**Kick-off: low-speed permanent magnet generator**

Our customers charge batteries at cabins and farms from small wind and water wheels. Bought-in generators need a wheel speed that these sites rarely reach. We want our own three-phase permanent magnet generator, feeding the separate rectifier we already sell. Plan for 4,000 a year at a factory cost of at most €95.

**Output.** Nominally 24 V between leads at 750 rpm; 20 to 28 V at full load. At least 350 W continuously, warm, in 25 °C air. Efficiency at least 75%. Starting torque at most 0.6 N m, or the wheels stall in light wind. Open leads must stay below 50 V at the 1,200 rpm overspeed.

**Stopping.** The user shorts the leads, at up to 1,200 rpm. The wheel then slows within 2 s. Nothing may break, and the hub may not slip.

**Wheel.** 5 kg, with 250 N of thrust toward the generator. Its hub has a plain 17 H7 bore without a keyway. Hub and washer together are 15.5 to 17 mm long, and an M16 x 1.5 nut clamps them. The hub's rear nose is 24 to 28 mm across and 5 mm long. Bearings should last 40,000 hours.

**Frame.** Four M10 bolts on 92 x 92 mm, which may sit up to 7 mm off sideways. Shaft centre 98 mm above the frame. At most 170 mm wide. Above its mounting, the machine may reach 130 mm behind the hub's rear face, including the cable outlet but not the cable. The rectifier has M6 studs.

**Mass.** At most 6 kg, since one person holds it in place on a mast while starting the bolts.

**Environment.** Outdoors in still air, -30 to 40 °C at full load, IP55.

Processes and suppliers are open.

# The design

**What the wheel asks for**

I design for 400 W and allow 65 W of losses. At 750 rpm the shaft turns at 78.5 rad/s, so the wheel must give 465 / 78.5 = 5.9 N m. The harder case is the stop: with the leads shorted at 1,200 rpm I estimate a first peak of 45 N m. That sizes the hub clamp and, through it, the shaft's front end; the foot must carry it too.

A step-up gear would allow a smaller, faster machine. At 1:4, however, everything on the fast side may drag by only 0.6 / 4 = 0.15 N m, and the gear needs part of the 130 mm behind the hub. I drive the rotor directly.

A rotor of magnets turning outside the winding would give a larger gap diameter, but the winding's heat would have to leave through the middle. I put the magnets inside, so the stator touches a finned housing. The rotor is 88.6 mm across and the stack 29 long. A slimmer 60 mm rotor at the same shear stress needs 29 x (88.6/60)² = 63 mm of stack. My layout reaches 116 mm behind the hub, and 34 more would break the 130 limit. A 110 mm rotor would need only 19 mm of stack, but the body would grow with it to 153 + 21 = 174 mm, over the 170 allowed.

**Voltage without a stiff start**

Twelve poles give 75 Hz. With 36 slots, each coil spans exactly one pole. I estimate 0.49 mWb a pole. Six coils of 16 turns make 96 turns a phase, and 4.44 x 75 x 96 x 0.00049 = 15.7 V, or 27 V between open leads. At overspeed that is 27 x 1.6 = 43 V.

Four 0.85 mm wires in hand make 2.27 mm², so 9.6 A runs at 4.2 A/mm². At 0.155 ohm a phase, hot, the copper loses 3 x 9.6² x 0.155 = 43 W. Iron and bearings should add about 22 W.

This slot count cogs. Skewing the stack by one slot would cure it, but takes 4.5% of the voltage and twists the slots that the coils are drawn into. Instead I give the magnets a crown of 19.5 mm radius, far tighter than the bore, which thins their edges. I estimate 0.23 N m of cogging and 0.48 N m to start.

The magnets are NdFeB, 20 wide and 5 thick, glued into dovetail grooves. If the glue fails, the 15 degree flanks stop a tile after 0.08 / tan 15° = 0.3 mm, inside the 0.7 mm air gap.

**A housing that clamps the stator**

A tube with two end plates has two joints to seal and align. I use two cups, and the stator's ground outside centres both, so one diameter aligns the bearings. Their rims stay 2.4 mm apart. If they met, a stack one lamination short would lie loose. As it is, four M5 screws always press on the stack, with about 14 kN, and silicone fills the gap. It bonds to both rims and needs no squeeze.

Mass decides the metal. The cups weigh about 0.8 kg in aluminium; in cast iron they would weigh 0.8 x 7.2 / 2.7 = 2.1 kg and put the machine over 6 kg. Cost and 8,000 castings a year decide the process: A380 die castings, both with the same basic form, then machined at the seats, holes, threads and contact faces. The die asks for draft, 0.8 degrees outside and 1.6 inside. Each cup has 68 fins 4.3 high, and four screw lugs fill the other places.

Stator and rotor laminations are stamped from M400-50A, the rotor's from the disc that the stator's bore leaves, so its steel is nearly free.

Feet cast onto the cups would have to reach out to bolt rows 92 apart, beyond a body 82.4 long, and would enlarge the dies. The foot is three flat pieces of 4 mm S235, laser cut, welded and powder coated, with no forming tool. The two lower long screws pass through the front upright and clamp foot, cups and stator together. Spacers and shims take up weld scatter at the rear.

**Holding a hub that has no key**

Only friction can carry the torque. The nut clamps the hub against the front bearing's inner ring, which a 24 mm shaft collar backs. At 80 N m the nut pulls with about 24 kN, and I estimate that this holds 54 to 66 N m. An 8 mm hexagon socket in the shaft's end holds it against the spanner. The socket's flanks may see 510 MPa, so the shaft is stainless 420 hardened to 30 HRC, which yields at about 740.

With the longest hub the nut's face lies 66.7 mm from the stator's middle and its nylon insert ends at 81.7, exactly where the thread's end chamfer begins. A longer hub would not lock fully.

Both bearings are sealed 6203s. The front one is fixed between a shoulder and a circlip; the rear one floats on a 70 N wave washer. The washer opposes the thrust, so the front bearing carries 250 - 70 = 180 N axially and about 60 N radially. Its equivalent load is 0.56 x 60 + 2 x 180 = 394 N, and (9,950/394)³ million turns is over 300,000 hours.

I also buy the nut, circlips, key, screws, seals, M16 cable gland, silicone cable, splices and M6 ring terminals.

**Building it round the magnets**

The foot is welded and coated. The slots are lined, the three outer coil groups drawn in and pressed back, then the three inner ones. After splicing and lacing, the stator is varnished and bonded into the rear cup, its cable drawn ahead through the gland.

The rotor core is pressed onto the shaft, the magnets are glued in and their poles checked, and the rotor is balanced. It is pressed into the front bearing, already in its cup. Front cup and rotor then go down on a guide, because the magnets snatch. The foot goes on before the long screws are tightened, and the joint is filled after that. The hub nut and the cable's terminals come last. For service, the machine is taken off its foot, the sealant is cut and the front cup comes off with the rotor; the wiring stays put.

**Check against the memo**

- Output: 386 W calculated warm, against 350; to be tested. It falls short of the 400 W that I design for, which is reached only cold, so the rating must come down to the warm figure.
- Voltage: 23.2 V warm and 25.1 V cold at full load, 43 V open at overspeed, all calculated; to be tested.
- Efficiency: 86% calculated; to be tested.
- Starting torque: 0.48 N m estimated; to be tested.
- Shorted stop: to be tested, hub grip included. The cable warms by about 22 K a second, so a wheel that takes longer than 3 s is not covered.
- Bearing life: met for fatigue, with over 300,000 hours calculated against 40,000; grease life to be tested. Clearance is tight: of C4's least 18 µm, the journal may take 14 and the nut 5, which leaves none at the worst fit. The journals need a lighter fit than k6, or the bearings a larger clearance class, before release.
- Hub: 15.5 to 17 mm fits at nominal sizes only. At 17 the nylon has no thread to spare, so the shaft's thread must grow by the sum of the tolerances.
- Frame: met. The slots let an M10 bolt sit 8.5 mm off sideways, and the shaft is at 98.
- Size: met, 153 wide and 116 behind the hub. The base plate below reaches 147 back, which the memo leaves free.
- Rectifier: met, M6 terminals.
- Mass: met by a sum of the pieces, 5.4 kg. The specification's 4.8 kg is too low and needs correcting.
- Heat: to be tested. I expect the fins to rise 50 K, to 90 °C in 40 °C air; the gland is good for 100. Above 50 °C air the load must come down.
- Cold: to be tested. The cups shrink onto the stator, and at the closest fit and -40 °C I estimate 147 MPa at the screw flutes, against a yield of 160.
- IP55: to be tested.
- Cost: not costed; pieces and labour must be priced against the €95 before tools are ordered. Shared casting form, nested laminations and a flat-cut foot serve it.

One more trade-off is the lip outside the front circlip: 1.65 mm, where DIN 472 asks for 3.8. The thrust goes to the shoulder, so the circlip normally sees only the preload. A full lip would sink the bearing 5.65 mm, deeper than the hub's 5 mm nose reaches. I keep the short lip, since its calculated stress is under 3 MPa, against a yield of 160.

design.py (build123d, millimetres) builds the pieces and their assembly, and ends with product, the parts list, where each made piece names the folder of its shop programs. Its other words: bodies: what moves as one, the first standing still; joins: how the copies of a body hold; joints: a tree, each at 0 in the pose drawn; flexible: thin and springy; stops: copies that meet at the end of a range; order: each copy with the way it comes from, and how far; show: about six seconds of the product at work; stands: false if it is held, hung or bolted down; mounted: what a wall, door or bench holds; comes_out: pulls right out; in_place: wound, tied or threaded where it sits; yearly: how many are made in a year; spec: the ratings, loads, sizes and flows of such a product; drives: what moves each axis; tools: tool points with their payload; harnesses: wires and cables with their ends, holds and runs, cut to length. Part 1 of 2:

FILE: design.py
"""Low-speed permanent magnet generator: 400 W, 24 V three-phase at 750 rpm, 12 poles in 36 slots, on a welded foot.

The shaft lies along x and points to +x; x = 0 is the middle of the stator. Angles about the shaft run from +y toward +z.
"""
import functools
import math

from build123d import *


# ---- Rating, continuous in still air
# 96 turns a phase and 0.49 mWb a pole give 27 V between leads at 75 Hz, cold and unloaded.
# At full current it gives 25.1 V and 418 W cold, and 23.2 V and 386 W hot (0.16 ohm and 0.23 ohm of reactance a phase).
# Losses of 43 W in copper, 16 W in iron and 6 W in the bearings leave 86%; the fins rise about 50 K and the class F winding about 60 K.
# Cogging of 0.23 N m, cold, and the drag of iron and seals make a starting torque of about 0.48 N m.
RATED_WATTS, RATED_VOLTS, RATED_AMPS, LOST_WATTS = 400, 24, 9.6, 65
RATED_RPM, RATED_TORQUE = 750, 5.9
SHORT_AMPS, SHORT_TORQUE = 88, 45  # leads shorted, cold, at overspeed: the lasting current, and the first peak of torque (39 N m at rated speed)
# At the overspeed of 1200 rpm the open leads carry 43 V, and each magnet pulls on its glue with 12 N, or 0.02 MPa.
# The rotor is balanced to grade G 6.3 for that speed, which leaves 54 g mm.
WHEEL_KG, WHEEL_THRUST = 5, 250  # hub and blades; under both, the front bearing's fatigue life is over 100,000 hours
# The user's hub and washer are 16 long together (15.5 to 17); the hub's nose, 24 to 28 across and 5 long, bears on the front bearing's inner ring.
# The nut then has 1.5 of travel left (1 to 2.5), and full thread runs through its insert.
# At 80 N m, dry, it clamps with 24 kN. Friction then holds 54 to 66 N m even in the way that loosens it: 1.2 times a short's peak or more.
# An 8 mm hexagon bit on a 400 bar holds the shaft against it with 200 N. If the socket takes all of the torque, its flanks bear 510 MPa
# and the hollow thread 370 MPa; the shaft is hardened and tempered to 30 HRC, and yields at about 740.

# ---- Housing: two die-cast cups that clamp the stator between them. Heights in a cup count from its rim.
AXIS_HIGH = 98
BODY_D = 153  # over the fins, at the rim
CUP_D = 144.4  # between the fins, at the rim
CUP_LONG = 40
JOINT_GAP = 2.4  # the rims stay apart, so that the screws press on the stator; 1.9 to 2.9 with a lamination less or more
DRAFT_OUT = 0.8
DRAFT_IN = 1.6
DRAFT_SHORT = 5  # hubs, ribs and pads
END_WALL = 3
FIN_PLACES = 72  # a screw lug takes the place of every eighteenth fin
FIN_ROOT, FIN_TIP, FIN_FILLET = 3.1, 2.3, 0.6  # at the rim
FIN_SUNK = 0.5  # its root lies so deep in the drum
FIN_NOSE = 1.5  # radius over which a fin's crest runs into the face
SCREW_CIRCLE = 138
UPPER, LOWER = (45, 135), (225, 315)  # the lower screws also carry the foot
SCREW_ANGLES = UPPER + LOWER
LUG_D = 12.2
POST_D, POST_BLEND = 9.4, 2.8  # the lugs' inner side, on which the stator rests
SCREW_D, SCREW_PITCH, SCREW_HOLE = 5, 0.8, 5.5
LUG_HOLE = 5.3  # ISO 273 fine, in the front cup, where it keeps each screw in the middle of its seal
COUNTERBORE_D, COUNTERBORE_DEEP = 9.2, 10  # in the upper lugs
HEAD_SEAL_BORE, HEAD_SEAL_WEB, HEAD_SEAL_D, HEAD_SEAL_THICK, HEAD_SEAL_LIP = 5.7, 6.8, 9, 1, 0.15  # bonded seal M5 under each upper head
# Each lower screw has a crush seal. Its O-ring lies free in a countersink while the thread passes, 0.25 clear all round;
# over the screw's last turn the upright presses it down the cone, onto the plain shank.
O_RING_BORE, O_RING_CORD = 5.5, 1.5
SEAL_CONE_D, SEAL_CONE_ANGLE = 9.3, 90  # filled to 83%; it squeezes by 20%, and by 15 to 26% with the screw against the side of its hole
FOOT_PAD_D, FOOT_PAD_WIDE, FOOT_PAD_HIGH = 11, 17, 0.4  # milled, on the front cup's lower lugs: the upright bears on these, and no paint is clamped
FOOT_PAD_EDGE = 142.6  # its wide part ends within the fins' roots
FLUTE_D, FLUTE_DRAFT = 7, 3  # cast along the stator seat, where the screws pass
THREAD_END, BLIND_END, DRILL_POINT = 31, 32.5, 140  # of the rear cup's upper lugs: full thread to 28.6, and a screw's tip at 27.5 at most
DIMPLE_D, DIMPLE_DEEP = 6.5, 5  # cores out the lug behind each blind hole
SEAT_D = 137  # JS7
ROOM_D, ROOM_FILLET = 136.3, 1.5  # as cast, at the rim
BOSS_D, BOSS_HIGH, BOSS_DRAFT = 46.5, 12, 4
BOSS_EDGE, BOSS_BLEND = 2, 5
HUB_D, HUB_END = 47, 32  # the boss inside the cup
SHOULDER_D = 35  # behind the front bearing, on its outer ring only
WELL_D = 32  # inside the wave washer's seat
RIBS, RIB_THICK, RIB_HIGH, RIB_REACH, RIB_FILLET = 6, 3, 4.5, 47, 1
GLAND_R, GLAND_ANGLE = 41, 270  # under the rear boss
GLAND_PAD_D, GLAND_PAD_OUT, GLAND_PAD_IN = 22, 2.5, 1.5
LEAD_IN, LEAD_ANGLE = 0.5, 30
SEALANT_D, SEALANT_EAR_D, SEALANT_BLEND = 144, 11.8, 2  # it fills the gap to just under the drum and the lugs

# ---- Foot
PLATE = 4
BASE_WIDE, BASE_LONG, BASE_CORNER = 143, 139, 1
SLOT_WIDE, SLOT_LONG = 12, 27  # for M10 bolts
SLOTS_ACROSS, SLOTS_ALONG, SLOT_FROM_FRONT = 92, 92, 19.5
EAR_R = 15  # round the screw
SADDLE_R, SADDLE_DROP, SADDLE_EDGE = 50, 9.5, 5  # the cut-out's centre lies below the shaft
CORNER_WELD = PLATE / 2  # the front upright laps half of the base's edge, and the bead that fills the corner under it is left out
SPACER_D, SPACER_THICK = 12, 2  # between the rear cup and its upright
FOOT_SHIM_BORE, FOOT_SHIM = 6, 1  # picked from 0.1 to 1.5 thick, to take up the scatter of weld, stack and coats
REAR_HOLE = 6.5  # wide enough for the scatter between the welded uprights

# ---- Stator
STACK, LAMINATION = 29, 0.5
# The stack slips into both cups cold. It is bonded in the rear one, and centres the front one, which has heat paste and comes off for service.
# Four screws clamp it with 14 kN. At -40 C the cups shrink 0.05 onto it, which puts 90 MPa on their flutes (under 150 at the closest fit).
STATOR_PLAY = 0.03  # 0 to 0.06
STATOR_BORE = 90
SLOTS = 36
TOOTH = 4.3
SLOT_MOUTH, SLOT_START, SLOT_END = 2, 46, 63.1
LINER, CUFF = 0.2, 2  # thickness, and overhang at each end
WEDGE_THICK, WEDGE_WIDE = 0.8, 3.2

# ---- Winding: one layer, coil ends in two tiers, star connected
# Each phase is an outer and an inner group of three coils, spliced in series so that its current circles all six the same way.
# The three outer groups are drawn in from the bore first and pressed back; the inner ones follow, and the crossovers are laid down last.
POLES = 12
COIL_SPAN = 3  # slots
GROUP_COILS = POLES // 4
TURNS, WIRE_D, STRANDS = 16, 0.85, 4  # 4.2 A/mm2; the copper fills 0.49 of a lined slot, and 0.5 of a coil end
COIL_END = 17.5  # beyond the core
INNER_TIER, OUTER_TIER = (46.8, 53.7, 51.3), (54.6, 61.5, 58.6)  # from radius, to radius, radius of the waist's middle
BUNDLE_THICK, BUNDLE_EDGE, BUNDLE_BEND, SIDE_EDGE = 11, 1.8, 0.3, 0.5
WAIST_DEEP, WAIST_WIDE, WAIST_EDGE, WAIST_HIGH = 9, 9.6, 3.6, 2.5  # so far above the cuffs, where the tiers pass each other, the bundles are nearly round
TAIL_D = 1.7  # four wires in hand as one round, without their glass sleeve
CROSSOVER_ANGLE = 10  # from the middle of a coil to where the wire leaves it for the next
CROSSOVER_LIFT, CROSSOVER_SUNK = 1, 3  # its middle lies so far above the coil ends, in a glass sleeve that is left out
CROSSOVER_SPREAD = 5  # it runs so far outward on its way, so that those of the three phases lie side by side
LEAD_DROP, STAR_DROP = 5.6, 1.7  # the inner and the outer groups' tails come out so far below the top of the coil ends
LINK_ANGLE, LINK_R, LINK_DROP = 14, 45.6, 9.5  # the inner group's last tail leaves its coil so far from the middle, and follows the coil ends to the group splice
TAIL_BEND, TAIL_LONG = 1.2, 8
FIRST_COIL = GLAND_ANGLE - 155  # between the last lead splice and the gland there is room for the anchor tie and the cores' bend
LACE_WIDE, LACE_THICK, LACE_PLAY, LACE_LIFT = 1.5, 0.3, 0.05, 0.6  # the cord passes so far above the cuffs
LEAD_TIE_R = 38.5  # splices and leads are tied between this radius and the coil ends
SPLICE_D, SPLICE_LONG, SPLICE_GRIP, SPLICE_SKIN, SPLICE_SKIRT = 3.6, 10, 4.5, 0.5, 2
STAR_D, STAR_CIRCLE = 5.2, 2.4  # the star point's barrel, and the circle of the three tails in it
LINK_D, LINK_CIRCLE, LINK_LONG = 4.8, 2, 8  # the barrel of a group splice, with two tails

# ---- Rotor
AIR_GAP = 0.7
MAGNET_WIDE, MAGNET_THICK, MAGNET_CROWN, MAGNET_EDGE = 20, 5, 19.5, 0.2  # the crown thins the edges, against cogging
DOVETAIL, MAGNET_GROOVE, MAGNET_PLAY = 15, 1.8, 0.08  # without its glue a tile could rise by under half the air gap, and the field would centre it lengthwise
GLUE_LINE = 0.15  # thick and tough enough for the unlike growth of magnet and steel: about 11 MPa at the corners, 60 K from the cure
ROTOR_RIM, ROTOR_HUB_D, SPOKES, SPOKE_WIDE, SPOKE_FILLET = 5.5, 34, 6, 3, 3
CORE_SEAT_D, CORE_PRESS, CORE_SLIP = 22, 0.03, 0.1  # the core slips over the shaft as far as its seat
COLLAR_D = 24  # from the core to the front bearing, whose inner ring it backs against the hub nut with 140 MPa
KEY_WIDE, KEY_LONG, KEY_EDGE, KEYWAY_SHAFT, KEYWAY_HUB = 6, 20, 0.3, 3.5, 2.8  # DIN 6885 A
KEYWAY_PLAY, STACK_PLAY = 0.1, 0.25  # for the scatter of the stamped keyway, and of the stack's height before its circlip
SHAFT_CLIP_THICK, SHAFT_GROOVE_D, SHAFT_GROOVE_WIDE = 1.2, 21, 1.3  # DIN 471
RELIEF_R, RELIEF_DEEP, RELIEF_WIDE, RELIEF_SLOPE = 0.6, 0.2, 2, 15  # DIN 509 E at each ground seat
REAR_CENTRE_D, FRONT_CENTRE_D, CENTRE_ANGLE = 4, 10, 60  # in the ends of the shaft

# ---- Shaft end and bearings
BEARING_BORE, BEARING_D, BEARING_WIDE, BEARING_EDGE = 17, 40, 12, 0.6  # 6203 to ISO 15, in H7 seats
RING_INNER_D, RING_OUTER_D, SEAL_SUNK, SEAL_THICK = 24, 34.5, 0.3, 1.2
SEAL_GROOVE_D, SEAL_GROOVE_WIDE = 32, 0.7  # between a seal's face and its rim
BEARING_SUNK = 3.5
BALLS, BALL_D, BALL_CIRCLE, BALL_PLAY = 8, 6.75, 29, 0.05
CAGE_WIDE, CAGE_THICK = 2.8, 1.2
# Of the bearings' clearance (C4: 18 to 33 um), the journal takes 8 to 14 and the hub nut, at the front, up to 5. The shaft grows no more with heat than the rings.
JOURNAL_PRESS = 0.01  # k6
HUB_SEAT_PLAY = 0.02  # in a hub bored 17 H7
HUB_SEAT_LONG = 14.5  # in front of the bearing
SHAFT_CHAMFER, EDGE_BREAK = 1, 0.25
THREAD_D, THREAD_PITCH, THREAD_LONG = 16, 1.5, 18.5  # ISO 261; it ends inside the nut, at the insert
UNDERCUT_D, UNDERCUT_WIDE = 14, 2.5  # frees the threading tool, so that the nut runs right up to the hub seat
HOLD_FLATS, HOLD_DEEP = 8, 12  # hexagon socket in the shaft's end for a bit with the flats of ISO 2936
HOLD_PILOT_D, HOLD_PILOT_DEEP = 8.1, 15  # with room for the broach's chips
NUT_FLATS, NUT_HIGH, NUT_HEX, NUT_THREAD, NUT_MOUTH = 24, 16, 10.5, 11.5, 17  # DIN 985
NUT_INSERT_D, NUT_LIP, NUT_CROWN_D, NUT_ROLL = 19.5, 1, 22.5, 2.5
NUT_OFF, NUT_TURN = 6, 38  # from the end of the hub seat
BORE_CLIP_THICK, BORE_GROOVE_D, BORE_GROOVE_WIDE, BORE_CLIP_TURN = 1.75, 42.5, 1.85, -8  # DIN 472, but for the lip before it: 1.65 in place of 3.8, under 3 MPa
WAVES, WAVE_BORE, WAVE_D, WAVE_THICK = 3, 33.2, 39.6, 0.5
WAVE_HIGH, WAVE_PRESS = 1.9, 0.2  # 3.55 free, 70 N; its crests press into the bearing's outer ring
SHIM_BORE, SHIM_D, SHIM_THICK = 33, 39.8, 0.5  # keeps the wave washer from wearing into the aluminium

# ---- Screws, gland and terminals
HOUSING_SCREW_LONG, FRONT_SCREW_LONG, REAR_SCREW_LONG = 60, 75, 20
HEAD_D, HEAD_EDGE, SOCKET_FLATS, SOCKET_DEEP, SCREW_TIP = 8.5, 0.45, 4, 2.75, 0.6  # ISO 4762
WASHER_D, WASHER_BORE, WASHER_THICK = 12, 5.3, 1
LOCK_WASHER_D, LOCK_WASHER_WIDE, LOCK_WASHER_THICK, LOCK_WASHER_SLIT, SLIT_ANGLE = 9.2, 1.8, 1.2, 0.3, 30  # DIN 127 B
GLAND_D, GLAND_PITCH, GLAND_THREAD, GLAND_FLATS = 16, 1.5, 7, 19  # EN 62444
GLAND_RING, GLAND_HEX, GLAND_NECK, GLAND_HIGH, GLAND_SEAL_D = 1, 5.5, 15, 23, 13.2
GLAND_BORE, GLAND_TIP, GLAND_DOME_D, GLAND_DOME_EDGE = 10.8, 0.7, 18, 3
GLAND_MOUTH, GLAND_LIP, GLAND_CONE = 11.5, 1.5, 16  # the nut's cone begins at this height
LUG_BARREL_D, LUG_BARREL_LONG, LUG_SLEEVE_D, LUG_NECK, LUG_SLEEVE_LONG = 4, 4.8, 4.9, 11, 10.5
EYE_D, EYE_HOLE, EYE_THICK, TONGUE_LONG, TONGUE_WIDE = 12, 6.4, 0.8, 10.8, 3.4  # of a ring terminal

# ---- Wiring
PHASES, CORE_COLOURS = "UVW", ("brown", "black", "grey")  # HD 308; they follow in this order when the shaft turns clockwise (IEC 60034-8)
CABLE_D, CORE_MM2 = 9.5, 1.5  # silicone cable H05SS-F 3 x 1.5, 300/500 V, -60 to 180 C
CORE_BUNDLES = (3.1, 9.5), (6.1, 10.7), (6.5, 9.5)  # one, two and three cores as they are laced: across, and middle below the top of the coil ends
STAR_SLEEVE_D, STAR_LANE_DROP, STAR_SPLAY = 3.1, 4.3, 8  # the sleeved star tails pass under the other tails, and enter their splice at this angle
CABLE_BEND, CABLE_LIES = 50, 150  # from the gland it falls to the floor, so that water runs away, and its sheath ends so far to the side
CORES_FREE = 70  # from the sheath to each terminal's barrel: enough to reach a rectifier's studs in any order
LUG_REACH, LUG_FAN = 84.6, 12  # as they lie: from the sheath's end to each eye, and the angle between them
BOOT_WALL, BOOT_LAP, BOOT_CONE, BOOT_NECK = 1, 15, 4, 6  # over the sheath's outer end

# ---- Places that follow
RIM_X = JOINT_GAP / 2
FACE_X = RIM_X + CUP_LONG
FLOOR = CUP_LONG - END_WALL
BOSS_TOP = CUP_LONG + BOSS_HIGH
SEAT_DEEP = STACK / 2 - RIM_X
FLUTE_DEEP = SEAT_DEEP + LEAD_IN
STATOR_D = SEAT_D - STATOR_PLAY
FOOT_PAD_TOP = CUP_LONG + FOOT_PAD_HIGH
O_RING_SUNK = (SEAL_CONE_D - SCREW_D) / 2 * (1 - math.sqrt(0.5))  # its cord's middle lies so far from shank, cone and upright
BEARING_TOP = BOSS_TOP - BEARING_SUNK  # the front bearing's outer face, and the floor of the rear pocket
FRONT_BEARING_X = RIM_X + BEARING_TOP - BEARING_WIDE
SHIM_X = -RIM_X - BEARING_TOP
WAVE_X = SHIM_X + SHIM_THICK
REAR_BEARING_X = WAVE_X + WAVE_HIGH
REAR_SHOULDER_X = REAR_BEARING_X + BEARING_WIDE
CORE_SEAT_X = -STACK / 2 - STACK_PLAY
SHAFT_GROOVE_X = CORE_SEAT_X - SHAFT_GROOVE_WIDE
HUB_SEAT_X = FRONT_BEARING_X + BEARING_WIDE
THREAD_X = HUB_SEAT_X + HUB_SEAT_LONG
SHAFT_END_X = THREAD_X + THREAD_LONG
NUT_X = THREAD_X + NUT_OFF
FRONT_UPRIGHT_X = RIM_X + FOOT_PAD_TOP
REAR_UPRIGHT_X = -FACE_X - SPACER_THICK - FOOT_SHIM - PLATE
BASE_X = FRONT_UPRIGHT_X - BASE_LONG / 2
GLAND_X = -FACE_X - GLAND_PAD_OUT
SCREW_OFFSET = SCREW_CIRCLE / 2 * math.sin(math.radians(SCREW_ANGLES[0]))
SLOT_PITCH = 360 / SLOTS
COIL_PITCH = 2 * SLOT_PITCH
PHASE_ANGLES = [FIRST_COIL + 2 * COIL_PITCH * k for k in range(3)]  # 240 electrical degrees apart
LACE_ANGLES = [FIRST_COIL + SLOT_PITCH + COIL_PITCH * k for k in range(SLOTS // 2)]
WINDING_MM2 = STRANDS * math.pi * WIRE_D ** 2 / 4
RATED_HZ = RATED_RPM * POLES / 120
GROUP_PITCH = 360 / GROUP_COILS
INNER_COILS, OUTER_COILS = ([start + way * GROUP_PITCH * k for k in range(GROUP_COILS)] for start, way in ((0, 1), (180, -1)))  # of a phase, from its lead to the star point
# Numbers of the rear lacing places that also hold splices or wires
LEAD_TIES, ANCHOR_TIE, SPLICE_TIES, STAR_TIE, TAIL_TIE = (0, 2, 4), 6, (8, 10, 12, 14), 15, 17
CROSSOVER_TIES = [k for k in range(len(LACE_ANGLES)) if k not in (*LEAD_TIES, ANCHOR_TIE, *SPLICE_TIES, STAR_TIE, TAIL_TIE)]
COIL_TOP = STACK / 2 + COIL_END
CROSSOVER_TOP = COIL_TOP + 2 * CROSSOVER_LIFT
JOURNAL_D, HUB_SEAT_D = BEARING_BORE + JOURNAL_PRESS, BEARING_BORE - HUB_SEAT_PLAY
KEYWAY_FLOOR = CORE_SEAT_D / 2 - KEYWAY_SHAFT
MAGNET_SEAT = STATOR_BORE / 2 - AIR_GAP - MAGNET_THICK

UP = (Align.CENTER, Align.CENTER, Align.MIN)


def tan(degrees):
    return math.tan(math.radians(degrees))


def point_long(diameter, angle):
    """Length of a drill's or countersink's point, out to this diameter."""
    return diameter / 2 / tan(angle / 2)


def polar(radius, angle, z=0):
    return Vector(radius * math.cos(math.radians(angle)), radius * math.sin(math.radians(angle)), z)


def corners(sketch, *points):
    """The sketch's vertices that lie nearest to these points."""
    return [sketch.vertices().sort_by_distance(point)[0] for point in points]


def on_shaft(x=0, turn=0):
    """On the shaft's axis at x, with z toward the shaft's end."""
    return Location(Plane((x, 0, AXIS_HIGH), x_dir=(0, 1, 0), z_dir=(1, 0, 0))) * Rot(0, 0, turn)


def on_screw(x, angle):
    return on_shaft(x, angle) * Pos(SCREW_CIRCLE / 2, 0, 0)


BACKWARD = Rot(180, 0, 0)


# ---------------------------------------------------------------- Housing

def screw_places(angles=SCREW_ANGLES):
    return Locations(*[Rot(0, 0, angle) * Pos(SCREW_CIRCLE / 2, 0) for angle in angles])


def beside_lugs(sketch, diameter):
    """The sketch's corners where a circle of this diameter meets the rounds about the screws."""
    return [v for v in sketch.vertices() if math.isclose(math.hypot(v.X, v.Y), diameter / 2, abs_tol=0.01) and abs(v.Y) > 1]


@functools.cache
def finned_drum():
    """The outside of a cup: drum, fins, screw lugs and bearing boss."""
    tip = BODY_D / 2 - FIN_TIP / 2
    root = CUP_D / 2 - FIN_SUNK
    with BuildSketch() as fin:
        with BuildLine():
            flank = Line((root, -FIN_ROOT / 2), (tip, -FIN_TIP / 2))
            TangentArc(flank @ 1, (tip, FIN_TIP / 2), tangent=flank % 1)
            Polyline((tip, FIN_TIP / 2), (root, FIN_ROOT / 2), flank @ 0)
        make_face()
    with BuildSketch() as quarter:
        Circle(CUP_D / 2)
        with Locations(*[Rot(0, 0, a) for a in range(0, 90, 360 // FIN_PLACES) if a not in SCREW_ANGLES]):
            add(fin.sketch)
        with Locations(polar(SCREW_CIRCLE / 2, SCREW_ANGLES[0])):
            Circle(LUG_D / 2)
        fillet([v for v in quarter.vertices() if math.hypot(v.X, v.Y) < tip - 1], FIN_FILLET)
    with BuildPart() as drum:
        with BuildSketch():
            with PolarLocations(0, len(SCREW_ANGLES)):
                add(quarter.sketch)
        extrude(amount=CUP_LONG)
        draft(drum.faces().filter_by(Axis.Z, reverse=True), Plane.XY, DRAFT_OUT)
        crest = BODY_D / 2 - (CUP_LONG - 2 * FIN_NOSE) * tan(DRAFT_OUT)
        with BuildSketch(Plane.XZ):
            with Locations((crest - FIN_NOSE, CUP_LONG - FIN_NOSE)):
                Rectangle(2 * FIN_NOSE, 2 * FIN_NOSE, align=Align.MIN)
                Circle(FIN_NOSE, mode=Mode.SUBTRACT)
        revolve(axis=Axis.Z, mode=Mode.SUBTRACT)
        foot, edge = (BOSS_D / 2 + BOSS_HIGH * tan(BOSS_DRAFT), CUP_LONG), (BOSS_D / 2, BOSS_TOP)
        with BuildSketch(Plane.XZ) as boss:
            Polygon((0, FLOOR), (BOSS_D, FLOOR), (BOSS_D, CUP_LONG), foot, edge, (0, BOSS_TOP), align=None)
            fillet(corners(boss, foot), BOSS_BLEND)
            fillet(corners(boss, edge), BOSS_EDGE)
        revolve(axis=Axis.Z)
    return drum.part


@functools.cache
def cup_body():
    """What both cups share: the hollow drum with its hub, ribs, screw posts and flutes, before any bore is cut."""
    drum = finned_drum()
    with BuildPart() as room:
        with BuildSketch() as mouth:
            Circle(ROOM_D / 2)
            with screw_places():
                Circle(POST_D / 2, mode=Mode.SUBTRACT)
            fillet(beside_lugs(mouth, ROOM_D), POST_BLEND)
        extrude(amount=FLOOR)
        draft(room.faces().filter_by(Axis.Z, reverse=True), Plane.XY, DRAFT_IN)
        with Locations((0, 0, HUB_END)):
            Cone(HUB_D / 2, HUB_D / 2 + (FLOOR - HUB_END) * tan(DRAFT_SHORT), FLOOR - HUB_END, align=UP, mode=Mode.SUBTRACT)
        fillet(room.faces().sort_by(Axis.Z)[-1].edges(), ROOM_FILLET)
    with BuildPart() as rib:
        with BuildSketch(Plane.YZ.offset(HUB_D / 2 - 1)) as section:
            with Locations((0, FLOOR)):
                Trapezoid(RIB_THICK, FLOOR - HUB_END, 90 - DRAFT_SHORT, rotation=180, align=(Align.CENTER, Align.MIN))
                Rectangle(2 * RIB_THICK, END_WALL / 2, align=(Align.CENTER, Align.MIN))
            fillet(corners(section, (-RIB_THICK / 2, FLOOR), (RIB_THICK / 2, FLOOR)), RIB_FILLET)
        extrude(amount=RIB_REACH - HUB_D / 2 + 2)
        split(bisect_by=Plane((RIB_REACH, 0, FLOOR), z_dir=(-RIB_HIGH, 0, RIB_REACH - HUB_D / 2)))  # it runs out short of the coil ends
    with BuildPart() as cup:
        add(drum)
        add(room.part, mode=Mode.SUBTRACT)
        with PolarLocations(0, RIBS, 180 / RIBS):
            add(rib.part)
        with screw_places():
            Cone(FLUTE_D / 2, FLUTE_D / 2 - FLUTE_DEEP * tan(FLUTE_DRAFT), FLUTE_DEEP, align=UP, mode=Mode.SUBTRACT)
    return cup.part


def stator_seat():
    """Half section of the bore that takes the stator, with its lead-in."""
    r = SEAT_D / 2
    return (0, 0), (r + LEAD_IN * tan(LEAD_ANGLE), 0), (r, LEAD_IN), (r, SEAT_DEEP), (0, SEAT_DEEP)


def bearing_seat():
    """Half section of the front cup's bore, from the outside: lead-in, seat and shoulder."""
    r, shoulder = BEARING_D / 2, BEARING_TOP - BEARING_WIDE
    return ((0, BOSS_TOP), (r + LEAD_IN * tan(LEAD_ANGLE), BOSS_TOP), (r, BOSS_TOP - LEAD_IN), (r, shoulder),
            (SHOULDER_D / 2, shoulder), (SHOULDER_D / 2, HUB_END), (0, HUB_END))


def foot_pad(stock=0):
    """About a screw, with the shaft toward -x; stock lies on its face."""
    with BuildPart(mode=Mode.PRIVATE) as pad:
        with BuildSketch():
            Circle(FOOT_PAD_WIDE / 2)
            with Locations((-SCREW_CIRCLE / 2, 0)):
                Circle(FOOT_PAD_EDGE / 2, mode=Mode.INTERSECT)
            Circle(FOOT_PAD_D / 2)
        extrude(amount=FOOT_PAD_HIGH + stock)
        draft(pad.faces().filter_by(Axis.Z, reverse=True), Plane.XY, DRAFT_SHORT)
    return pad.part


def make_front_cup():
    """The bearing goes in from outside, against a shoulder, and a circlip holds it."""
    body, pad = cup_body(), foot_pad()
    with BuildPart() as cup:
        add(body)
        with Locations((0, 0, CUP_LONG)), screw_places(LOWER):
            add(pad)
        with BuildSketch(Plane.XZ):
            Polygon(*stator_seat(), align=None)
            Polygon(*reversed(bearing_seat()), align=None)
            with Locations((0, BEARING_TOP)):
                Rectangle(BORE_GROOVE_D / 2, BORE_GROOVE_WIDE, align=Align.MIN)
        revolve(axis=Axis.Z, mode=Mode.SUBTRACT)
        with Locations((0, 0, CUP_LONG)), screw_places(UPPER):
            CounterBoreHole(LUG_HOLE / 2, COUNTERBORE_D / 2, COUNTERBORE_DEEP, CUP_LONG)
        with Locations((0, 0, FOOT_PAD_TOP)), screw_places(LOWER):
            CounterSinkHole(LUG_HOLE / 2, SEAL_CONE_D / 2, CUP_LONG, SEAL_CONE_ANGLE)
    return cup.part


# The rear cup's M5 threads, by their angle from the gland: the upper two are blind, and the lower two run through and take a screw from each side.
BLIND, THROUGH = ([GLAND_ANGLE - a for a in angles] for angles in (UPPER, LOWER))
REAR_THREADS = [(polar(SCREW_CIRCLE / 2, a), THREAD_END if a in BLIND else CUP_LONG) for a in BLIND + THROUGH]
SCREW_CORE = SCREW_D - SCREW_PITCH
POINT_LONG = point_long(SCREW_CORE, DRILL_POINT)


def lug_dimple():
    floor = (DIMPLE_D / 2 - DIMPLE_DEEP * tan(DRAFT_SHORT), CUP_LONG - DIMPLE_DEEP)
    with BuildPart(mode=Mode.PRIVATE) as dimple:
        with BuildSketch(Plane.XZ) as section:
            Polygon((0, floor[1]), floor, (DIMPLE_D / 2, CUP_LONG), (0, CUP_LONG), align=None)
            fillet(corners(section, floor), RIB_FILLET)
        revolve(axis=Axis.Z)
    return dimple.part


def gland_pad(stock=0):
    """Thickens the rear cup's end wall on both sides; stock lies on the face that the gland seals on."""
    r, low, high = GLAND_PAD_D / 2, FLOOR - GLAND_PAD_IN, CUP_LONG + GLAND_PAD_OUT + stock
    with BuildPart(mode=Mode.PRIVATE) as pad:
        with BuildSketch(Plane.XZ.shift_origin((GLAND_R, 0, 0))) as section:
            Polygon((0, low), (r - GLAND_PAD_IN * tan(DRAFT_SHORT), low), (r, FLOOR), (r + RIB_FILLET, FLOOR),
                    (r + RIB_FILLET, CUP_LONG), (r, CUP_LONG), (r - (high - CUP_LONG) * tan(DRAFT_SHORT), high), (0, high), align=None)
            fillet(corners(section, (r, FLOOR), (r, CUP_LONG)), RIB_FILLET)
        revolve(axis=Axis((GLAND_R, 0, 0), (0, 0, 1)))
    return pad.part


def bearing_pocket():
    """Half section of the rear cup's blind pocket, with the well that keeps its floor off the inner ring."""
    r, well = BEARING_D / 2, BOSS_TOP - END_WALL
    return ((0, HUB_END), (r + LEAD_IN * tan(LEAD_ANGLE), HUB_END), (r, HUB_END + LEAD_IN), (r, BEARING_TOP),
            (WELL_D / 2, BEARING_TOP), (WELL_D / 2 - (well - BEARING_TOP), well), (0, well))


def make_rear_cup():
    """A blind pocket lets the bearing float on its wave washer; the lugs are tapped M5 beyond the stator"""
    body, pad, dimple = cup_body(), gland_pad(), lug_dimple()
    with BuildPart() as cup:
        add([body, pad])
        with BuildSketch(Plane.XZ):
            Polygon(*stator_seat(), align=None)
            Polygon(*bearing_pocket(), align=None)
        revolve(axis=Axis.Z, mode=Mode.SUBTRACT)
        with screw_places():
            Cylinder(SCREW_CORE / 2, BLIND_END, align=UP, mode=Mode.SUBTRACT)
        with screw_places(BLIND):
            add(dimple, mode=Mode.SUBTRACT)
            with Locations((0, 0, BLIND_END)):
                Cone(SCREW_CORE / 2, 0, POINT_LONG, align=UP, mode=Mode.SUBTRACT)
        for at, end in REAR_THREADS:
            with Locations(at):
                Cylinder(SCREW_D / 2, end, align=UP, mode=Mode.SUBTRACT)
        with Locations((GLAND_R, 0, CUP_LONG + GLAND_PAD_OUT)):
            Hole(GLAND_D / 2, GLAND_PAD_OUT + END_WALL + GLAND_PAD_IN)  # M16 x 1.5 to EN 60423
    return cup.part


def make_joint_sealant():
    """Non-sag silicone, run into the gap once the screws are tight. It bonds to both rims and covers the laminations, so it needs no squeeze."""
    with BuildPart() as sealant:
        with BuildSketch() as flat:
            Circle(SEALANT_D / 2)
            with screw_places():
                Circle(SEALANT_EAR_D / 2)
            fillet(beside_lugs(flat, SEALANT_D), SEALANT_BLEND)
            with screw_places():
                Circle(LUG_HOLE / 2, mode=Mode.SUBTRACT)
            Circle(STATOR_D / 2, mode=Mode.SUBTRACT)
        extrude(amount=JOINT_GAP / 2, both=True)
    return sealant.part


# ---------------------------------------------------------------- Foot

def make_base_plate():
    with BuildPart() as base:
        with BuildSketch():
            RectangleRounded(BASE_LONG, BASE_WIDE, BASE_CORNER)
            with Locations((BASE_LONG / 2 - SLOT_FROM_FRONT - SLOTS_ALONG / 2, 0)), GridLocations(SLOTS_ALONG, SLOTS_ACROSS, 2, 2):
                SlotOverall(SLOT_LONG, SLOT_WIDE, rotation=90, mode=Mode.SUBTRACT)
        extrude(amount=PLATE)
    return base.part


def upright(lower_edge, hole):
    """A saddle with two ears, whose lower edge stands so far above the floor."""
    axis = AXIS_HIGH - lower_edge
    ear, heel = Vector(SCREW_OFFSET, axis - SCREW_OFFSET), Vector(BASE_WIDE / 2, 0)
    reach = heel - ear
    touch = ear + polar(EAR_R, math.degrees(math.atan2(reach.Y, reach.X) + math.acos(EAR_R / reach.length)))  # the side runs into the ear
    with BuildPart() as plate:
        with BuildSketch() as flat:
            Polygon((0, 0), heel, touch, (0, ear.Y + EAR_R), align=None)
            with Locations(ear):
                Circle(EAR_R)
            mirror(about=Plane.YZ)
            with Locations((0, axis - SADDLE_DROP)):
                Circle(SADDLE_R, mode=Mode.SUBTRACT)
            fillet(flat.vertices().group_by(Axis.Y)[-1], SADDLE_EDGE)
            with Locations(ear, (-ear.X, ear.Y)):
                Circle(hole / 2, mode=Mode.SUBTRACT)
        extrude(amount=PLATE)
    return plate.part


def make_front_upright():
    return upright(CORNER_WELD, SCREW_HOLE)


def make_rear_upright():
    return upright(PLATE, REAR_HOLE)


# ---------------------------------------------------------------- Stator

def slot_face(inset=0.0, start=SLOT_START):
    """A round-bottomed slot on the x axis between two parallel teeth, or what is left of it inside a lining."""
    lean = math.radians(SLOT_PITCH / 2)
    centre = (SLOT_END + TOOTH / 2) / (1 + math.sin(lean))
    near = Vector(start, (start * math.sin(lean) - TOOTH / 2 - inset) / math.cos(lean))
    far = Vector(centre, 0) + polar(SLOT_END - centre - inset, 90 + SLOT_PITCH / 2)
    with BuildSketch(mode=Mode.PRIVATE) as slot:
        with BuildLine():
            Polyline(far, near, (near.X, -near.Y), (far.X, -far.Y))
            ThreePointArc((far.X, -far.Y), (SLOT_END - inset, 0), far)
        make_face()
    return slot.face()


def make_stator_core(stock=0):
    """Interlocked laminations, with a notch for each of the four long screws."""
    slot = slot_face()
    with BuildPart() as core:
        with BuildSketch():
            Circle(STATOR_D / 2 + stock)
            Circle(STATOR_BORE / 2, mode=Mode.SUBTRACT)
            with PolarLocations(0, SLOTS):
                add(slot, mode=Mode.SUBTRACT)
            with PolarLocations(SLOT_START, SLOTS):
                Rectangle(2 * SLOT_MOUTH, SLOT_MOUTH, mode=Mode.SUBTRACT)
            with screw_places():
                Circle(SCREW_HOLE / 2, mode=Mode.SUBTRACT)
        extrude(amount=STACK / 2, both=True)
    return core.part


def make_slot_liner():
    outside, inside = slot_face(), slot_face(LINER)
    with BuildPart() as liner:
        with BuildSketch():
            add(outside)
            add(inside, mode=Mode.SUBTRACT)
        extrude(amount=STACK / 2 + CUFF, both=True)
    return liner.part


def make_slot_wedge():
    with BuildPart() as wedge:
        Box(WEDGE_THICK, WEDGE_WIDE, STACK + 2 * CUFF)
    return wedge.part


def coil(tier):
    """One coil about the x axis: two sides in slots, which narrow to their tier beyond the cuffs and arch over the slots between."""
    r0, r1, waist_r = tier
    cuff, knee = STACK / 2 + CUFF, COIL_TOP - BUNDLE_THICK - BUNDLE_BEND
    arch = COIL_PITCH - math.degrees(math.atan2(BUNDLE_THICK + BUNDLE_BEND, r0))  # the elbows of a tier stand back to back
    beside = COIL_PITCH - math.degrees(math.atan2(WAIST_WIDE / 2 + BUNDLE_BEND, waist_r))  # and so do its waists
    side = slot_face(LINER, SLOT_START + WEDGE_THICK)
    side = side.fillet_2d(SIDE_EDGE, side.vertices().group_by(Axis.X)[0]).rotate(Axis.Z, COIL_SPAN * SLOT_PITCH / 2)
    bottom = side.edges().filter_by(GeomType.CIRCLE).sort_by(SortBy.RADIUS)[-1]
    neck = Face(Wire([*(side.edges() - [bottom]), *(bottom.trim(n / 3, (n + 1) / 3) for n in range(3))]))  # eight edges, like the bundle
    with BuildPart() as loop:
        extrude(side, cuff)
        with BuildSketch(Plane.XY.rotated((0, 0, arch)).offset(knee), mode=Mode.PRIVATE) as bundle:
            with Locations(((r0 + r1) / 2, BUNDLE_BEND + BUNDLE_THICK / 2)):
                RectangleRounded(r1 - r0, BUNDLE_THICK, BUNDLE_EDGE)
        section = bundle.sketch.face()
        with BuildSketch(Plane.XY.rotated((0, 0, beside)).offset(cuff + WAIST_HIGH), mode=Mode.PRIVATE) as waist:
            with Locations((waist_r, 0)):
                RectangleRounded(WAIST_DEEP, WAIST_WIDE, WAIST_EDGE)
        loft([Pos(0, 0, cuff) * neck, waist.sketch.face(), section], ruled=True)
        elbow = Axis((0, 0, knee), polar(1, arch))
        revolve(section, elbow, 90)
        revolve(section.rotate(elbow, 90), Axis((0, 0, 0), (0, 0, -1)), arch)
        mirror(about=Plane.XZ)
        mirror(about=Plane.XY)
    return loop.part


def tier_middle(tier):
    return (tier[0] + tier[1]) / 2


def tail_frame(angle, way, drop, barrel):
    """Where the tail from the middle of the coil at this angle turns along the inside of the rear coil ends, so that its splice lies under the next tie.
    z runs along the tail, and x toward the core."""
    radius = (LEAD_TIE_R + SPLICE_SKIN + barrel / 2) / math.cos(math.radians(SLOT_PITCH))
    return Location(Plane(polar(radius, angle, drop - COIL_TOP), x_dir=(0, 0, 1), z_dir=polar(1, angle + way * (90 + SLOT_PITCH))))


LEAD_TAIL = tail_frame(INNER_COILS[0], 1, LEAD_DROP, SPLICE_D)
OUTER_LINK = tail_frame(OUTER_COILS[0], -1, STAR_DROP, LINK_D)
INNER_LINK = OUTER_LINK * Pos(LINK_CIRCLE, 0, 0)
STAR_TAIL = tail_frame(OUTER_COILS[-1], -1, STAR_DROP, STAR_D)


def tail(tier, angle, frame, *by):
    """A tail's way from within its coil, by these corners, to its end in the splice."""
    points = [*by, frame.position, (frame * Pos(0, 0, TAIL_LONG)).position]
    with BuildLine() as way:
        FilletPolyline(polar(tier_middle(tier), angle, points[0].Z), *points, radius=TAIL_BEND)
    return way.wire()


def crossover(tier, pair):
    """The wire's way over the rear coil ends between the coils at a pair of angles."""
    after, before = sorted(pair)
    r0, middle, r1 = (tier_middle(tier) + side * CROSSOVER_SPREAD / 2 for side in (-1, 0, 1))
    over, sunk = -COIL_TOP - CROSSOVER_LIFT, CROSSOVER_SUNK - COIL_TOP
    with BuildLine() as way:
        run = ThreePointArc(polar(r0, before - CROSSOVER_ANGLE, over), polar(middle, (before + after) / 2, over), polar(r1, after + CROSSOVER_ANGLE, over))
        TangentArc(run @ 0, polar(r0, before - CROSSOVER_ANGLE / 2, sunk), tangent=-(run % 0))
        TangentArc(run @ 1, polar(r1, after + CROSSOVER_ANGLE / 2, sunk), tangent=run % 1)
    return way.wire()


def coil_group(tier, angles, tails):
    """Three coils of one tier, wound without a cut, with the crossovers between them and a tail at each end."""
    loop, paths = coil(tier), [*tails, *(crossover(tier, pair) for pair in zip(angles, angles[1:]))]
    with BuildPart() as wires:
        for path in paths:
            with BuildSketch(Plane(path @ 0, z_dir=path % 0)):
                Circle(TAIL_D / 2)
            sweep(path=path, clean=False)
    with BuildPart() as group:
        add([wires.part, *[Rot(0, 0, angle) * loop for angle in angles]], clean=False)
    return group.part


def make_outer_coil_group():
    """From the group splice to the star point."""
    return coil_group(OUTER_TIER, OUTER_COILS, [tail(OUTER_TIER, OUTER_COILS[0], OUTER_LINK), tail(OUTER_TIER, OUTER_COILS[-1], STAR_TAIL)])


def make_inner_coil_group():
    """From the lead splice to the group splice, where its long tail lies beside the outer group's."""
    start = INNER_COILS[-1] - LINK_ANGLE
    lane = [polar(LINK_R, start - SLOT_PITCH * n, LINK_DROP - COIL_TOP) for n in range(COIL_SPAN + 1)]
    return coil_group(INNER_TIER, INNER_COILS, [tail(INNER_TIER, INNER_COILS[0], LEAD_TAIL), tail(INNER_TIER, start, INNER_LINK, *lane)])


def laced(radius, drop, across):
    """A round in the plane of a tie, so far below the top of the coil ends: its middle and its diameter."""
    return Vector(radius, COIL_TOP - drop), across


def hitch(across, drop, row=1):
    """The round of a wire or bundle that is hitched to the inside of the coil ends, or in the second row to its neighbour."""
    return laced(INNER_TIER[0] - row * (LACE_THICK + across) + across / 2, drop, across)


def sleeved(barrel, drop):
    """The round of a splice in its sleeve or cap."""
    return laced(LEAD_TIE_R + SPLICE_SKIN + barrel / 2, drop, barrel + 2 * SPLICE_SKIN)


CORE_HITCHES = [hitch(*bundle) for bundle in CORE_BUNDLES]
STAR_HITCHES = [hitch(STAR_SLEEVE_D, STAR_LANE_DROP, row) for row in (1, 2)]  # phases W and V
LEAD_ROUND, STAR_ROUND = sleeved(SPLICE_D, LEAD_DROP), sleeved(STAR_D, STAR_DROP + STAR_CIRCLE / 2)


def taut(rounds, thick=0):
    """What a cord so thick covers when it is drawn tight over these rounds, which follow one another anticlockwise."""
    touch = []
    with BuildSketch(mode=Mode.PRIVATE) as area:
        for (middle, d), (following, d_next) in zip(rounds, [*rounds[1:], rounds[0]]):
            with Locations(middle):
                Circle(d / 2 + thick)
            if len(rounds) > 1:
                reach = following - middle
                out = math.degrees(math.atan2(reach.Y, reach.X) - math.acos((d - d_next) / 2 / reach.length))
                touch += [middle + polar(d / 2 + thick, out), following + polar(d_next / 2 + thick, out)]
        if touch:
            Polygon(*touch, align=None)
    return area.sketch


def cord_turn(rounds):
    outside, inside = taut(rounds, LACE_THICK), taut(rounds)
    with BuildSketch(mode=Mode.PRIVATE) as turn:
        add(outside)
        add(inside, mode=Mode.SUBTRACT)
    return turn.sketch


def lacing(top=CROSSOVER_TOP, corner=CROSSOVER_LIFT, over=(), hitches=()):
    """A turn of cord round both tiers, where two coils cross. A second turn goes over the splices, and a hitch round each wire or bundle; knots are left out"""
    r0, r1, low, high = INNER_TIER[0] + corner, OUTER_TIER[1] + LACE_PLAY - corner, STACK / 2 + CUFF + LACE_LIFT + corner, top - corner
    coil_ends = [(Vector(at), 2 * corner) for at in ((r0, low), (r1, low), (r1, high), (r0, high))]
    turns = [cord_turn(rounds) for rounds in (coil_ends, [*coil_ends, *over], *([one] for one in hitches))]
    with BuildPart() as tie:
        with BuildSketch(Plane.XZ):
            add(turns)
        extrude(amount=LACE_WIDE / 2, both=True)
    return tie.part


def make_lacing_tie():
    return lacing(COIL_TOP, BUNDLE_EDGE)


def make_crossover_tie():
    """At the rear, where it also holds the crossovers down on the coil ends."""
    return lacing()


def make_lead_tie():
    """Holds the lead splice of phase U, and the start of the star tail that passes it."""
    return lacing(over=[laced(STAR_ROUND[0].X, STAR_DROP, STAR_SLEEVE_D), LEAD_ROUND])


def make_one_core_tie():
    """Holds the lead splice of phase V, and grips the brown core."""
    return lacing(over=[LEAD_ROUND], hitches=[CORE_HITCHES[0]])


def make_two_core_tie():
    """Holds the lead splice of phase W, and grips the brown and black cores."""
    return lacing(over=[LEAD_ROUND, CORE_HITCHES[1]], hitches=[CORE_HITCHES[1]])


def make_anchor_tie():
    """Grips all three cores before they turn into the gland: it keeps them off the rotor, and the pull of threading off the splices."""
    return lacing(over=[CORE_HITCHES[2]], hitches=[CORE_HITCHES[2]])


def make_splice_tie():
    """Holds a group splice or the star splice."""
    return lacing(over=[STAR_ROUND])

def make_tail_tie():
    """Grips the long star tail of phase W."""
    return lacing(hitches=STAR_HITCHES[:1])


def make_star_tie():
    """Grips both star tails before their splice."""
    return lacing(over=STAR_HITCHES[1:], hitches=STAR_HITCHES)


def make_lead_splice():
    """As crimped: the tail goes in at z = 0, and the lead at the other end."""
    return ring(TAIL_D, SPLICE_D, SPLICE_LONG)


def end_splice(diameter, long, circle, tails):
    """As crimped on its tails, which go in at z = 0."""
    with BuildPart() as barrel:
        Cylinder(diameter / 2, long, align=UP)
        with PolarLocations(circle / 2, tails, 180):
            Hole(TAIL_D / 2)
    return barrel.part


def make_star_splice():
    return end_splice(STAR_D, SPLICE_LONG, STAR_CIRCLE, 3)


def make_group_splice():
    return end_splice(LINK_D, LINK_LONG, LINK_CIRCLE, 2)


def make_lead_splice_sleeve():
    with BuildPart() as sleeve:
        with BuildSketch(Plane.XY.offset(-SPLICE_SKIRT)):
            Circle(SPLICE_D / 2 + SPLICE_SKIN)
            Circle(SPLICE_D / 2, mode=Mode.SUBTRACT)
        extrude(amount=SPLICE_LONG + 2 * SPLICE_SKIRT)
    return sleeve.part


def splice_cap(diameter, long):
    with BuildPart() as cap:
        for skin, mode in ((SPLICE_SKIN, Mode.ADD), (0, Mode.SUBTRACT)):
            with BuildSketch(Plane.XY.offset(-SPLICE_SKIRT)):
                Circle(diameter / 2 + skin)
            extrude(amount=SPLICE_SKIRT + long + skin, mode=mode)
    return cap.part


def make_star_splice_cap():
    return splice_cap(STAR_D, SPLICE_LONG)


def make_group_splice_cap():
    return splice_cap(LINK_D, LINK_LONG)


# ---------------------------------------------------------------- Rotor

def shaft_section(stock=0):
    """Half section of the shaft, radius along x, from the rear; stock lies on the four seats that are ground."""
    journal, seat = JOURNAL_D / 2 + stock, (CORE_SEAT_D + CORE_PRESS) / 2 + stock
    hub = journal if stock else HUB_SEAT_D / 2
    slip, groove, collar, neck, screw = (d / 2 for d in (CORE_SEAT_D - CORE_SLIP, SHAFT_GROOVE_D, COLLAR_D, UNDERCUT_D, THREAD_D))

    def relief(radius, shoulder, way):
        """Run-out, start of the floor and corner of the undercut at a shoulder."""
        floor, mouth = radius - stock - RELIEF_DEEP, shoulder + way * RELIEF_WIDE
        return [(radius, mouth + way * stock / tan(RELIEF_SLOPE)), (floor, mouth - way * RELIEF_DEEP / tan(RELIEF_SLOPE)), (floor, shoulder)]

    rear, middle, front = relief(journal, REAR_SHOULDER_X, -1), relief(seat, STACK / 2, -1), relief(journal, FRONT_BEARING_X, 1)
    ends = [(journal, REAR_BEARING_X), (screw, SHAFT_END_X)]
    edges = [(slip, REAR_SHOULDER_X), (seat, CORE_SEAT_X), (collar, FRONT_BEARING_X)]
    undercut = [(neck, THREAD_X), (neck, THREAD_X + UNDERCUT_WIDE - (screw - neck)), (screw, THREAD_X + UNDERCUT_WIDE)]
    outline = [(0, REAR_BEARING_X), ends[0], *rear, edges[0],
               (slip, SHAFT_GROOVE_X), (groove, SHAFT_GROOVE_X), (groove, CORE_SEAT_X), edges[1],
               *middle, (collar, STACK / 2), edges[2],
               *front[::-1], (journal, HUB_SEAT_X), (hub, HUB_SEAT_X),
               (hub, THREAD_X - (hub - screw)), (screw, THREAD_X), *undercut, ends[1], (0, SHAFT_END_X)]
    with BuildSketch(mode=Mode.PRIVATE) as section:
        Polygon(*dict.fromkeys(outline), align=None)
        chamfer(corners(section, ends[0]), SHAFT_CHAMFER + stock)
        chamfer(corners(section, ends[1]), SHAFT_CHAMFER)
        chamfer(corners(section, *edges), EDGE_BREAK)
        fillet(corners(section, rear[-1], middle[-1], front[-1], undercut[0]), RELIEF_R)
    return section.face()


def make_shaft():
    section = shaft_section()
    with BuildPart() as shaft:
        with BuildSketch(Plane.XZ):
            add(section)
        revolve(axis=Axis.Z)
        with Locations((0, 0, REAR_BEARING_X)):
            Cone(REAR_CENTRE_D / 2, 0, point_long(REAR_CENTRE_D, CENTRE_ANGLE), align=UP, mode=Mode.SUBTRACT)
        with Locations((0, 0, SHAFT_END_X)):
            CounterSinkHole(HOLD_PILOT_D / 2, FRONT_CENTRE_D / 2, HOLD_PILOT_DEEP, CENTRE_ANGLE)
        with Locations(Pos(0, 0, SHAFT_END_X - HOLD_PILOT_DEEP) * BACKWARD):
            Cone(HOLD_PILOT_D / 2, 0, point_long(HOLD_PILOT_D, DRILL_POINT), align=UP, mode=Mode.SUBTRACT)
        with BuildSketch(Plane.XY.offset(SHAFT_END_X)):
            RegularPolygon(HOLD_FLATS / 2, 6, major_radius=False)
        extrude(amount=-HOLD_DEEP, mode=Mode.SUBTRACT)
        with BuildSketch(Plane.YZ.offset(KEYWAY_FLOOR)):
            SlotOverall(KEY_LONG, KEY_WIDE, rotation=90)
        extrude(amount=KEY_WIDE, mode=Mode.SUBTRACT)
    return shaft.part


def dovetail(wide):
    """So wide on the y axis, and narrowing toward +x to well beyond a magnet's crown."""
    high = 2 * MAGNET_THICK
    top = wide / 2 - high * tan(DOVETAIL)
    with BuildSketch(mode=Mode.PRIVATE) as section:
        Polygon((0, -wide / 2), (high, -top), (high, top), (0, wide / 2), align=None)
    return section.face()


def make_rotor_core(stock=0):
    """Stamped from the middle of the stator's laminations: a rim with a dovetail groove for each magnet, spokes and a keyed hub."""
    floor, wide = MAGNET_SEAT - GLUE_LINE, MAGNET_WIDE + 2 * (MAGNET_PLAY + GLUE_LINE * tan(DOVETAIL))
    groove = dovetail(wide)
    with BuildSketch() as windows:
        Circle(floor - ROTOR_RIM)
        Circle(ROTOR_HUB_D / 2, mode=Mode.SUBTRACT)
        with PolarLocations(floor / 2, SPOKES):
            Rectangle(floor, SPOKE_WIDE, mode=Mode.SUBTRACT)
        fillet(windows.vertices(), SPOKE_FILLET)
    with BuildPart() as core:
        with BuildSketch() as lamination:
            Circle(math.hypot(floor + MAGNET_GROOVE, wide / 2 - MAGNET_GROOVE * tan(DOVETAIL)))
            with PolarLocations(floor, POLES):
                add(groove, mode=Mode.SUBTRACT)
            fillet(lamination.vertices(), MAGNET_EDGE)
            add(windows.sketch, mode=Mode.SUBTRACT)
            Circle(CORE_SEAT_D / 2 - stock, mode=Mode.SUBTRACT)
            Rectangle(CORE_SEAT_D / 2 + KEYWAY_HUB, KEY_WIDE + KEYWAY_PLAY, align=(Align.MIN, Align.CENTER), mode=Mode.SUBTRACT)
        extrude(amount=STACK / 2, both=True)
    return core.part


def magnet_tile(stock=0):
    """A flat-bottomed tile of grade N48SH with leaning flanks and its crown toward +x. Stock lies all round."""
    flanks = dovetail(MAGNET_WIDE)
    with BuildPart() as magnet:
        with BuildSketch() as section:
            add(flanks)
            with Locations((MAGNET_THICK - MAGNET_CROWN, 0)):
                Circle(MAGNET_CROWN, mode=Mode.INTERSECT)
            chamfer([v for v in section.vertices() if abs(v.Y) > 1], MAGNET_EDGE)
            if stock:
                offset(amount=stock, kind=Kind.INTERSECTION)
        extrude(amount=STACK / 2 + stock, both=True)
    return magnet.part


def make_north_magnet():
    """Magnetised along +x, so that its crown is a north pole. A dot of ink on its end tells it from the south tile."""
    return magnet_tile()


def make_south_magnet():
    """Magnetised along -x, so that its crown is a south pole."""
    return magnet_tile()


# ---------------------------------------------------------------- Bought parts

def make_key():
    with BuildPart() as key:
        with BuildSketch():
            SlotOverall(KEY_LONG, KEY_WIDE)
        extrude(amount=KEY_WIDE)
        chamfer(key.edges().group_by(Axis.Z)[0] + key.edges().group_by(Axis.Z)[-1], KEY_EDGE)
    return key.part


def ring(bore, outside, thick):
    with BuildPart() as part:
        with BuildSketch():
            Circle(outside / 2)
            Circle(bore / 2, mode=Mode.SUBTRACT)
        extrude(amount=thick)
    return part.part


def make_bearing_outer_ring():
    with BuildPart() as outer:
        Cylinder(BEARING_D / 2, BEARING_WIDE, align=UP)
        chamfer(outer.edges().filter_by(GeomType.CIRCLE), BEARING_EDGE)
        Hole(RING_OUTER_D / 2)
        with Locations((0, 0, BEARING_WIDE / 2)):
            Torus(BALL_CIRCLE / 2, BALL_D / 2 + BALL_PLAY, mode=Mode.SUBTRACT)
    return outer.part


def make_bearing_inner_ring():
    """Balls and cage turn with this ring"""
    with BuildPart() as inner:
        Cylinder(RING_INNER_D / 2, BEARING_WIDE, align=UP)
        Hole(BEARING_BORE / 2)
        chamfer(inner.edges().filter_by(GeomType.CIRCLE).group_by(SortBy.RADIUS)[0], BEARING_EDGE)
        with BuildSketch(Plane.XY.offset(BEARING_WIDE / 2)):
            Circle((BALL_CIRCLE + CAGE_WIDE) / 2)
            Circle((BALL_CIRCLE - CAGE_WIDE) / 2, mode=Mode.SUBTRACT)
        extrude(amount=CAGE_THICK / 2, both=True)
        with Locations((0, 0, BEARING_WIDE / 2)), PolarLocations(BALL_CIRCLE / 2, BALLS):
            Sphere(BALL_D / 2)
    return inner.part


def make_bearing_seal():
    disc = ring(RING_INNER_D + 0.1, RING_OUTER_D, SEAL_THICK)
    with BuildPart() as seal:
        add(disc)
        with Locations((0, 0, SEAL_THICK)):
            Torus(SEAL_GROOVE_D / 2, SEAL_GROOVE_WIDE / 2, mode=Mode.SUBTRACT)
    return seal.part


def make_bearing_shim():
    return ring(SHIM_BORE, SHIM_D, SHIM_THICK)


def make_wave_washer():
    """Lies on the shim in the rear pocket, and preloads both bearings through the shaft."""
    wave = (WAVE_HIGH + WAVE_PRESS - WAVE_THICK) / 2
    rims = [Edge.make_spline([polar(d / 2, a, wave + wave * math.cos(math.radians(WAVES * a))) for a in range(0, 360, 10)], periodic=True)
            for d in (WAVE_BORE, WAVE_D)]
    with BuildPart() as washer:
        extrude(Face.make_surface_from_curves(*rims), amount=WAVE_THICK, dir=(0, 0, 1))
    return washer.part


def make_bore_circlip():
    outer, lug, back, hole, gap = BORE_GROOVE_D / 2, 5.8, 3.9, 2.5, 7
    reach, across = outer - lug + hole, gap / 2 + hole
    turn = math.asin(across / reach)
    with BuildPart() as clip:
        with BuildSketch() as flat:
            Circle(outer + back)
            with Locations((0, -0.2 * back)):
                Circle(outer - 0.8 * back, mode=Mode.SUBTRACT)  # the ring thins toward its lugs
            with Locations(Rot(0, 0, math.degrees(turn)) * Pos(-gap / 4, -outer)):
                Rectangle(2 * hole + gap / 2, 2 * lug)
            mirror(about=Plane.YZ)
            Circle(outer, mode=Mode.INTERSECT)
            Rectangle(gap, 2 * outer, align=(Align.CENTER, Align.MAX), mode=Mode.SUBTRACT)
            fillet(flat.vertices(), 0.2 * back)
            with Locations(*[(side * across, -reach * math.cos(turn)) for side in (-1, 1)]):
                Circle(hole / 2, mode=Mode.SUBTRACT)
        extrude(amount=BORE_CLIP_THICK)
    return clip.part
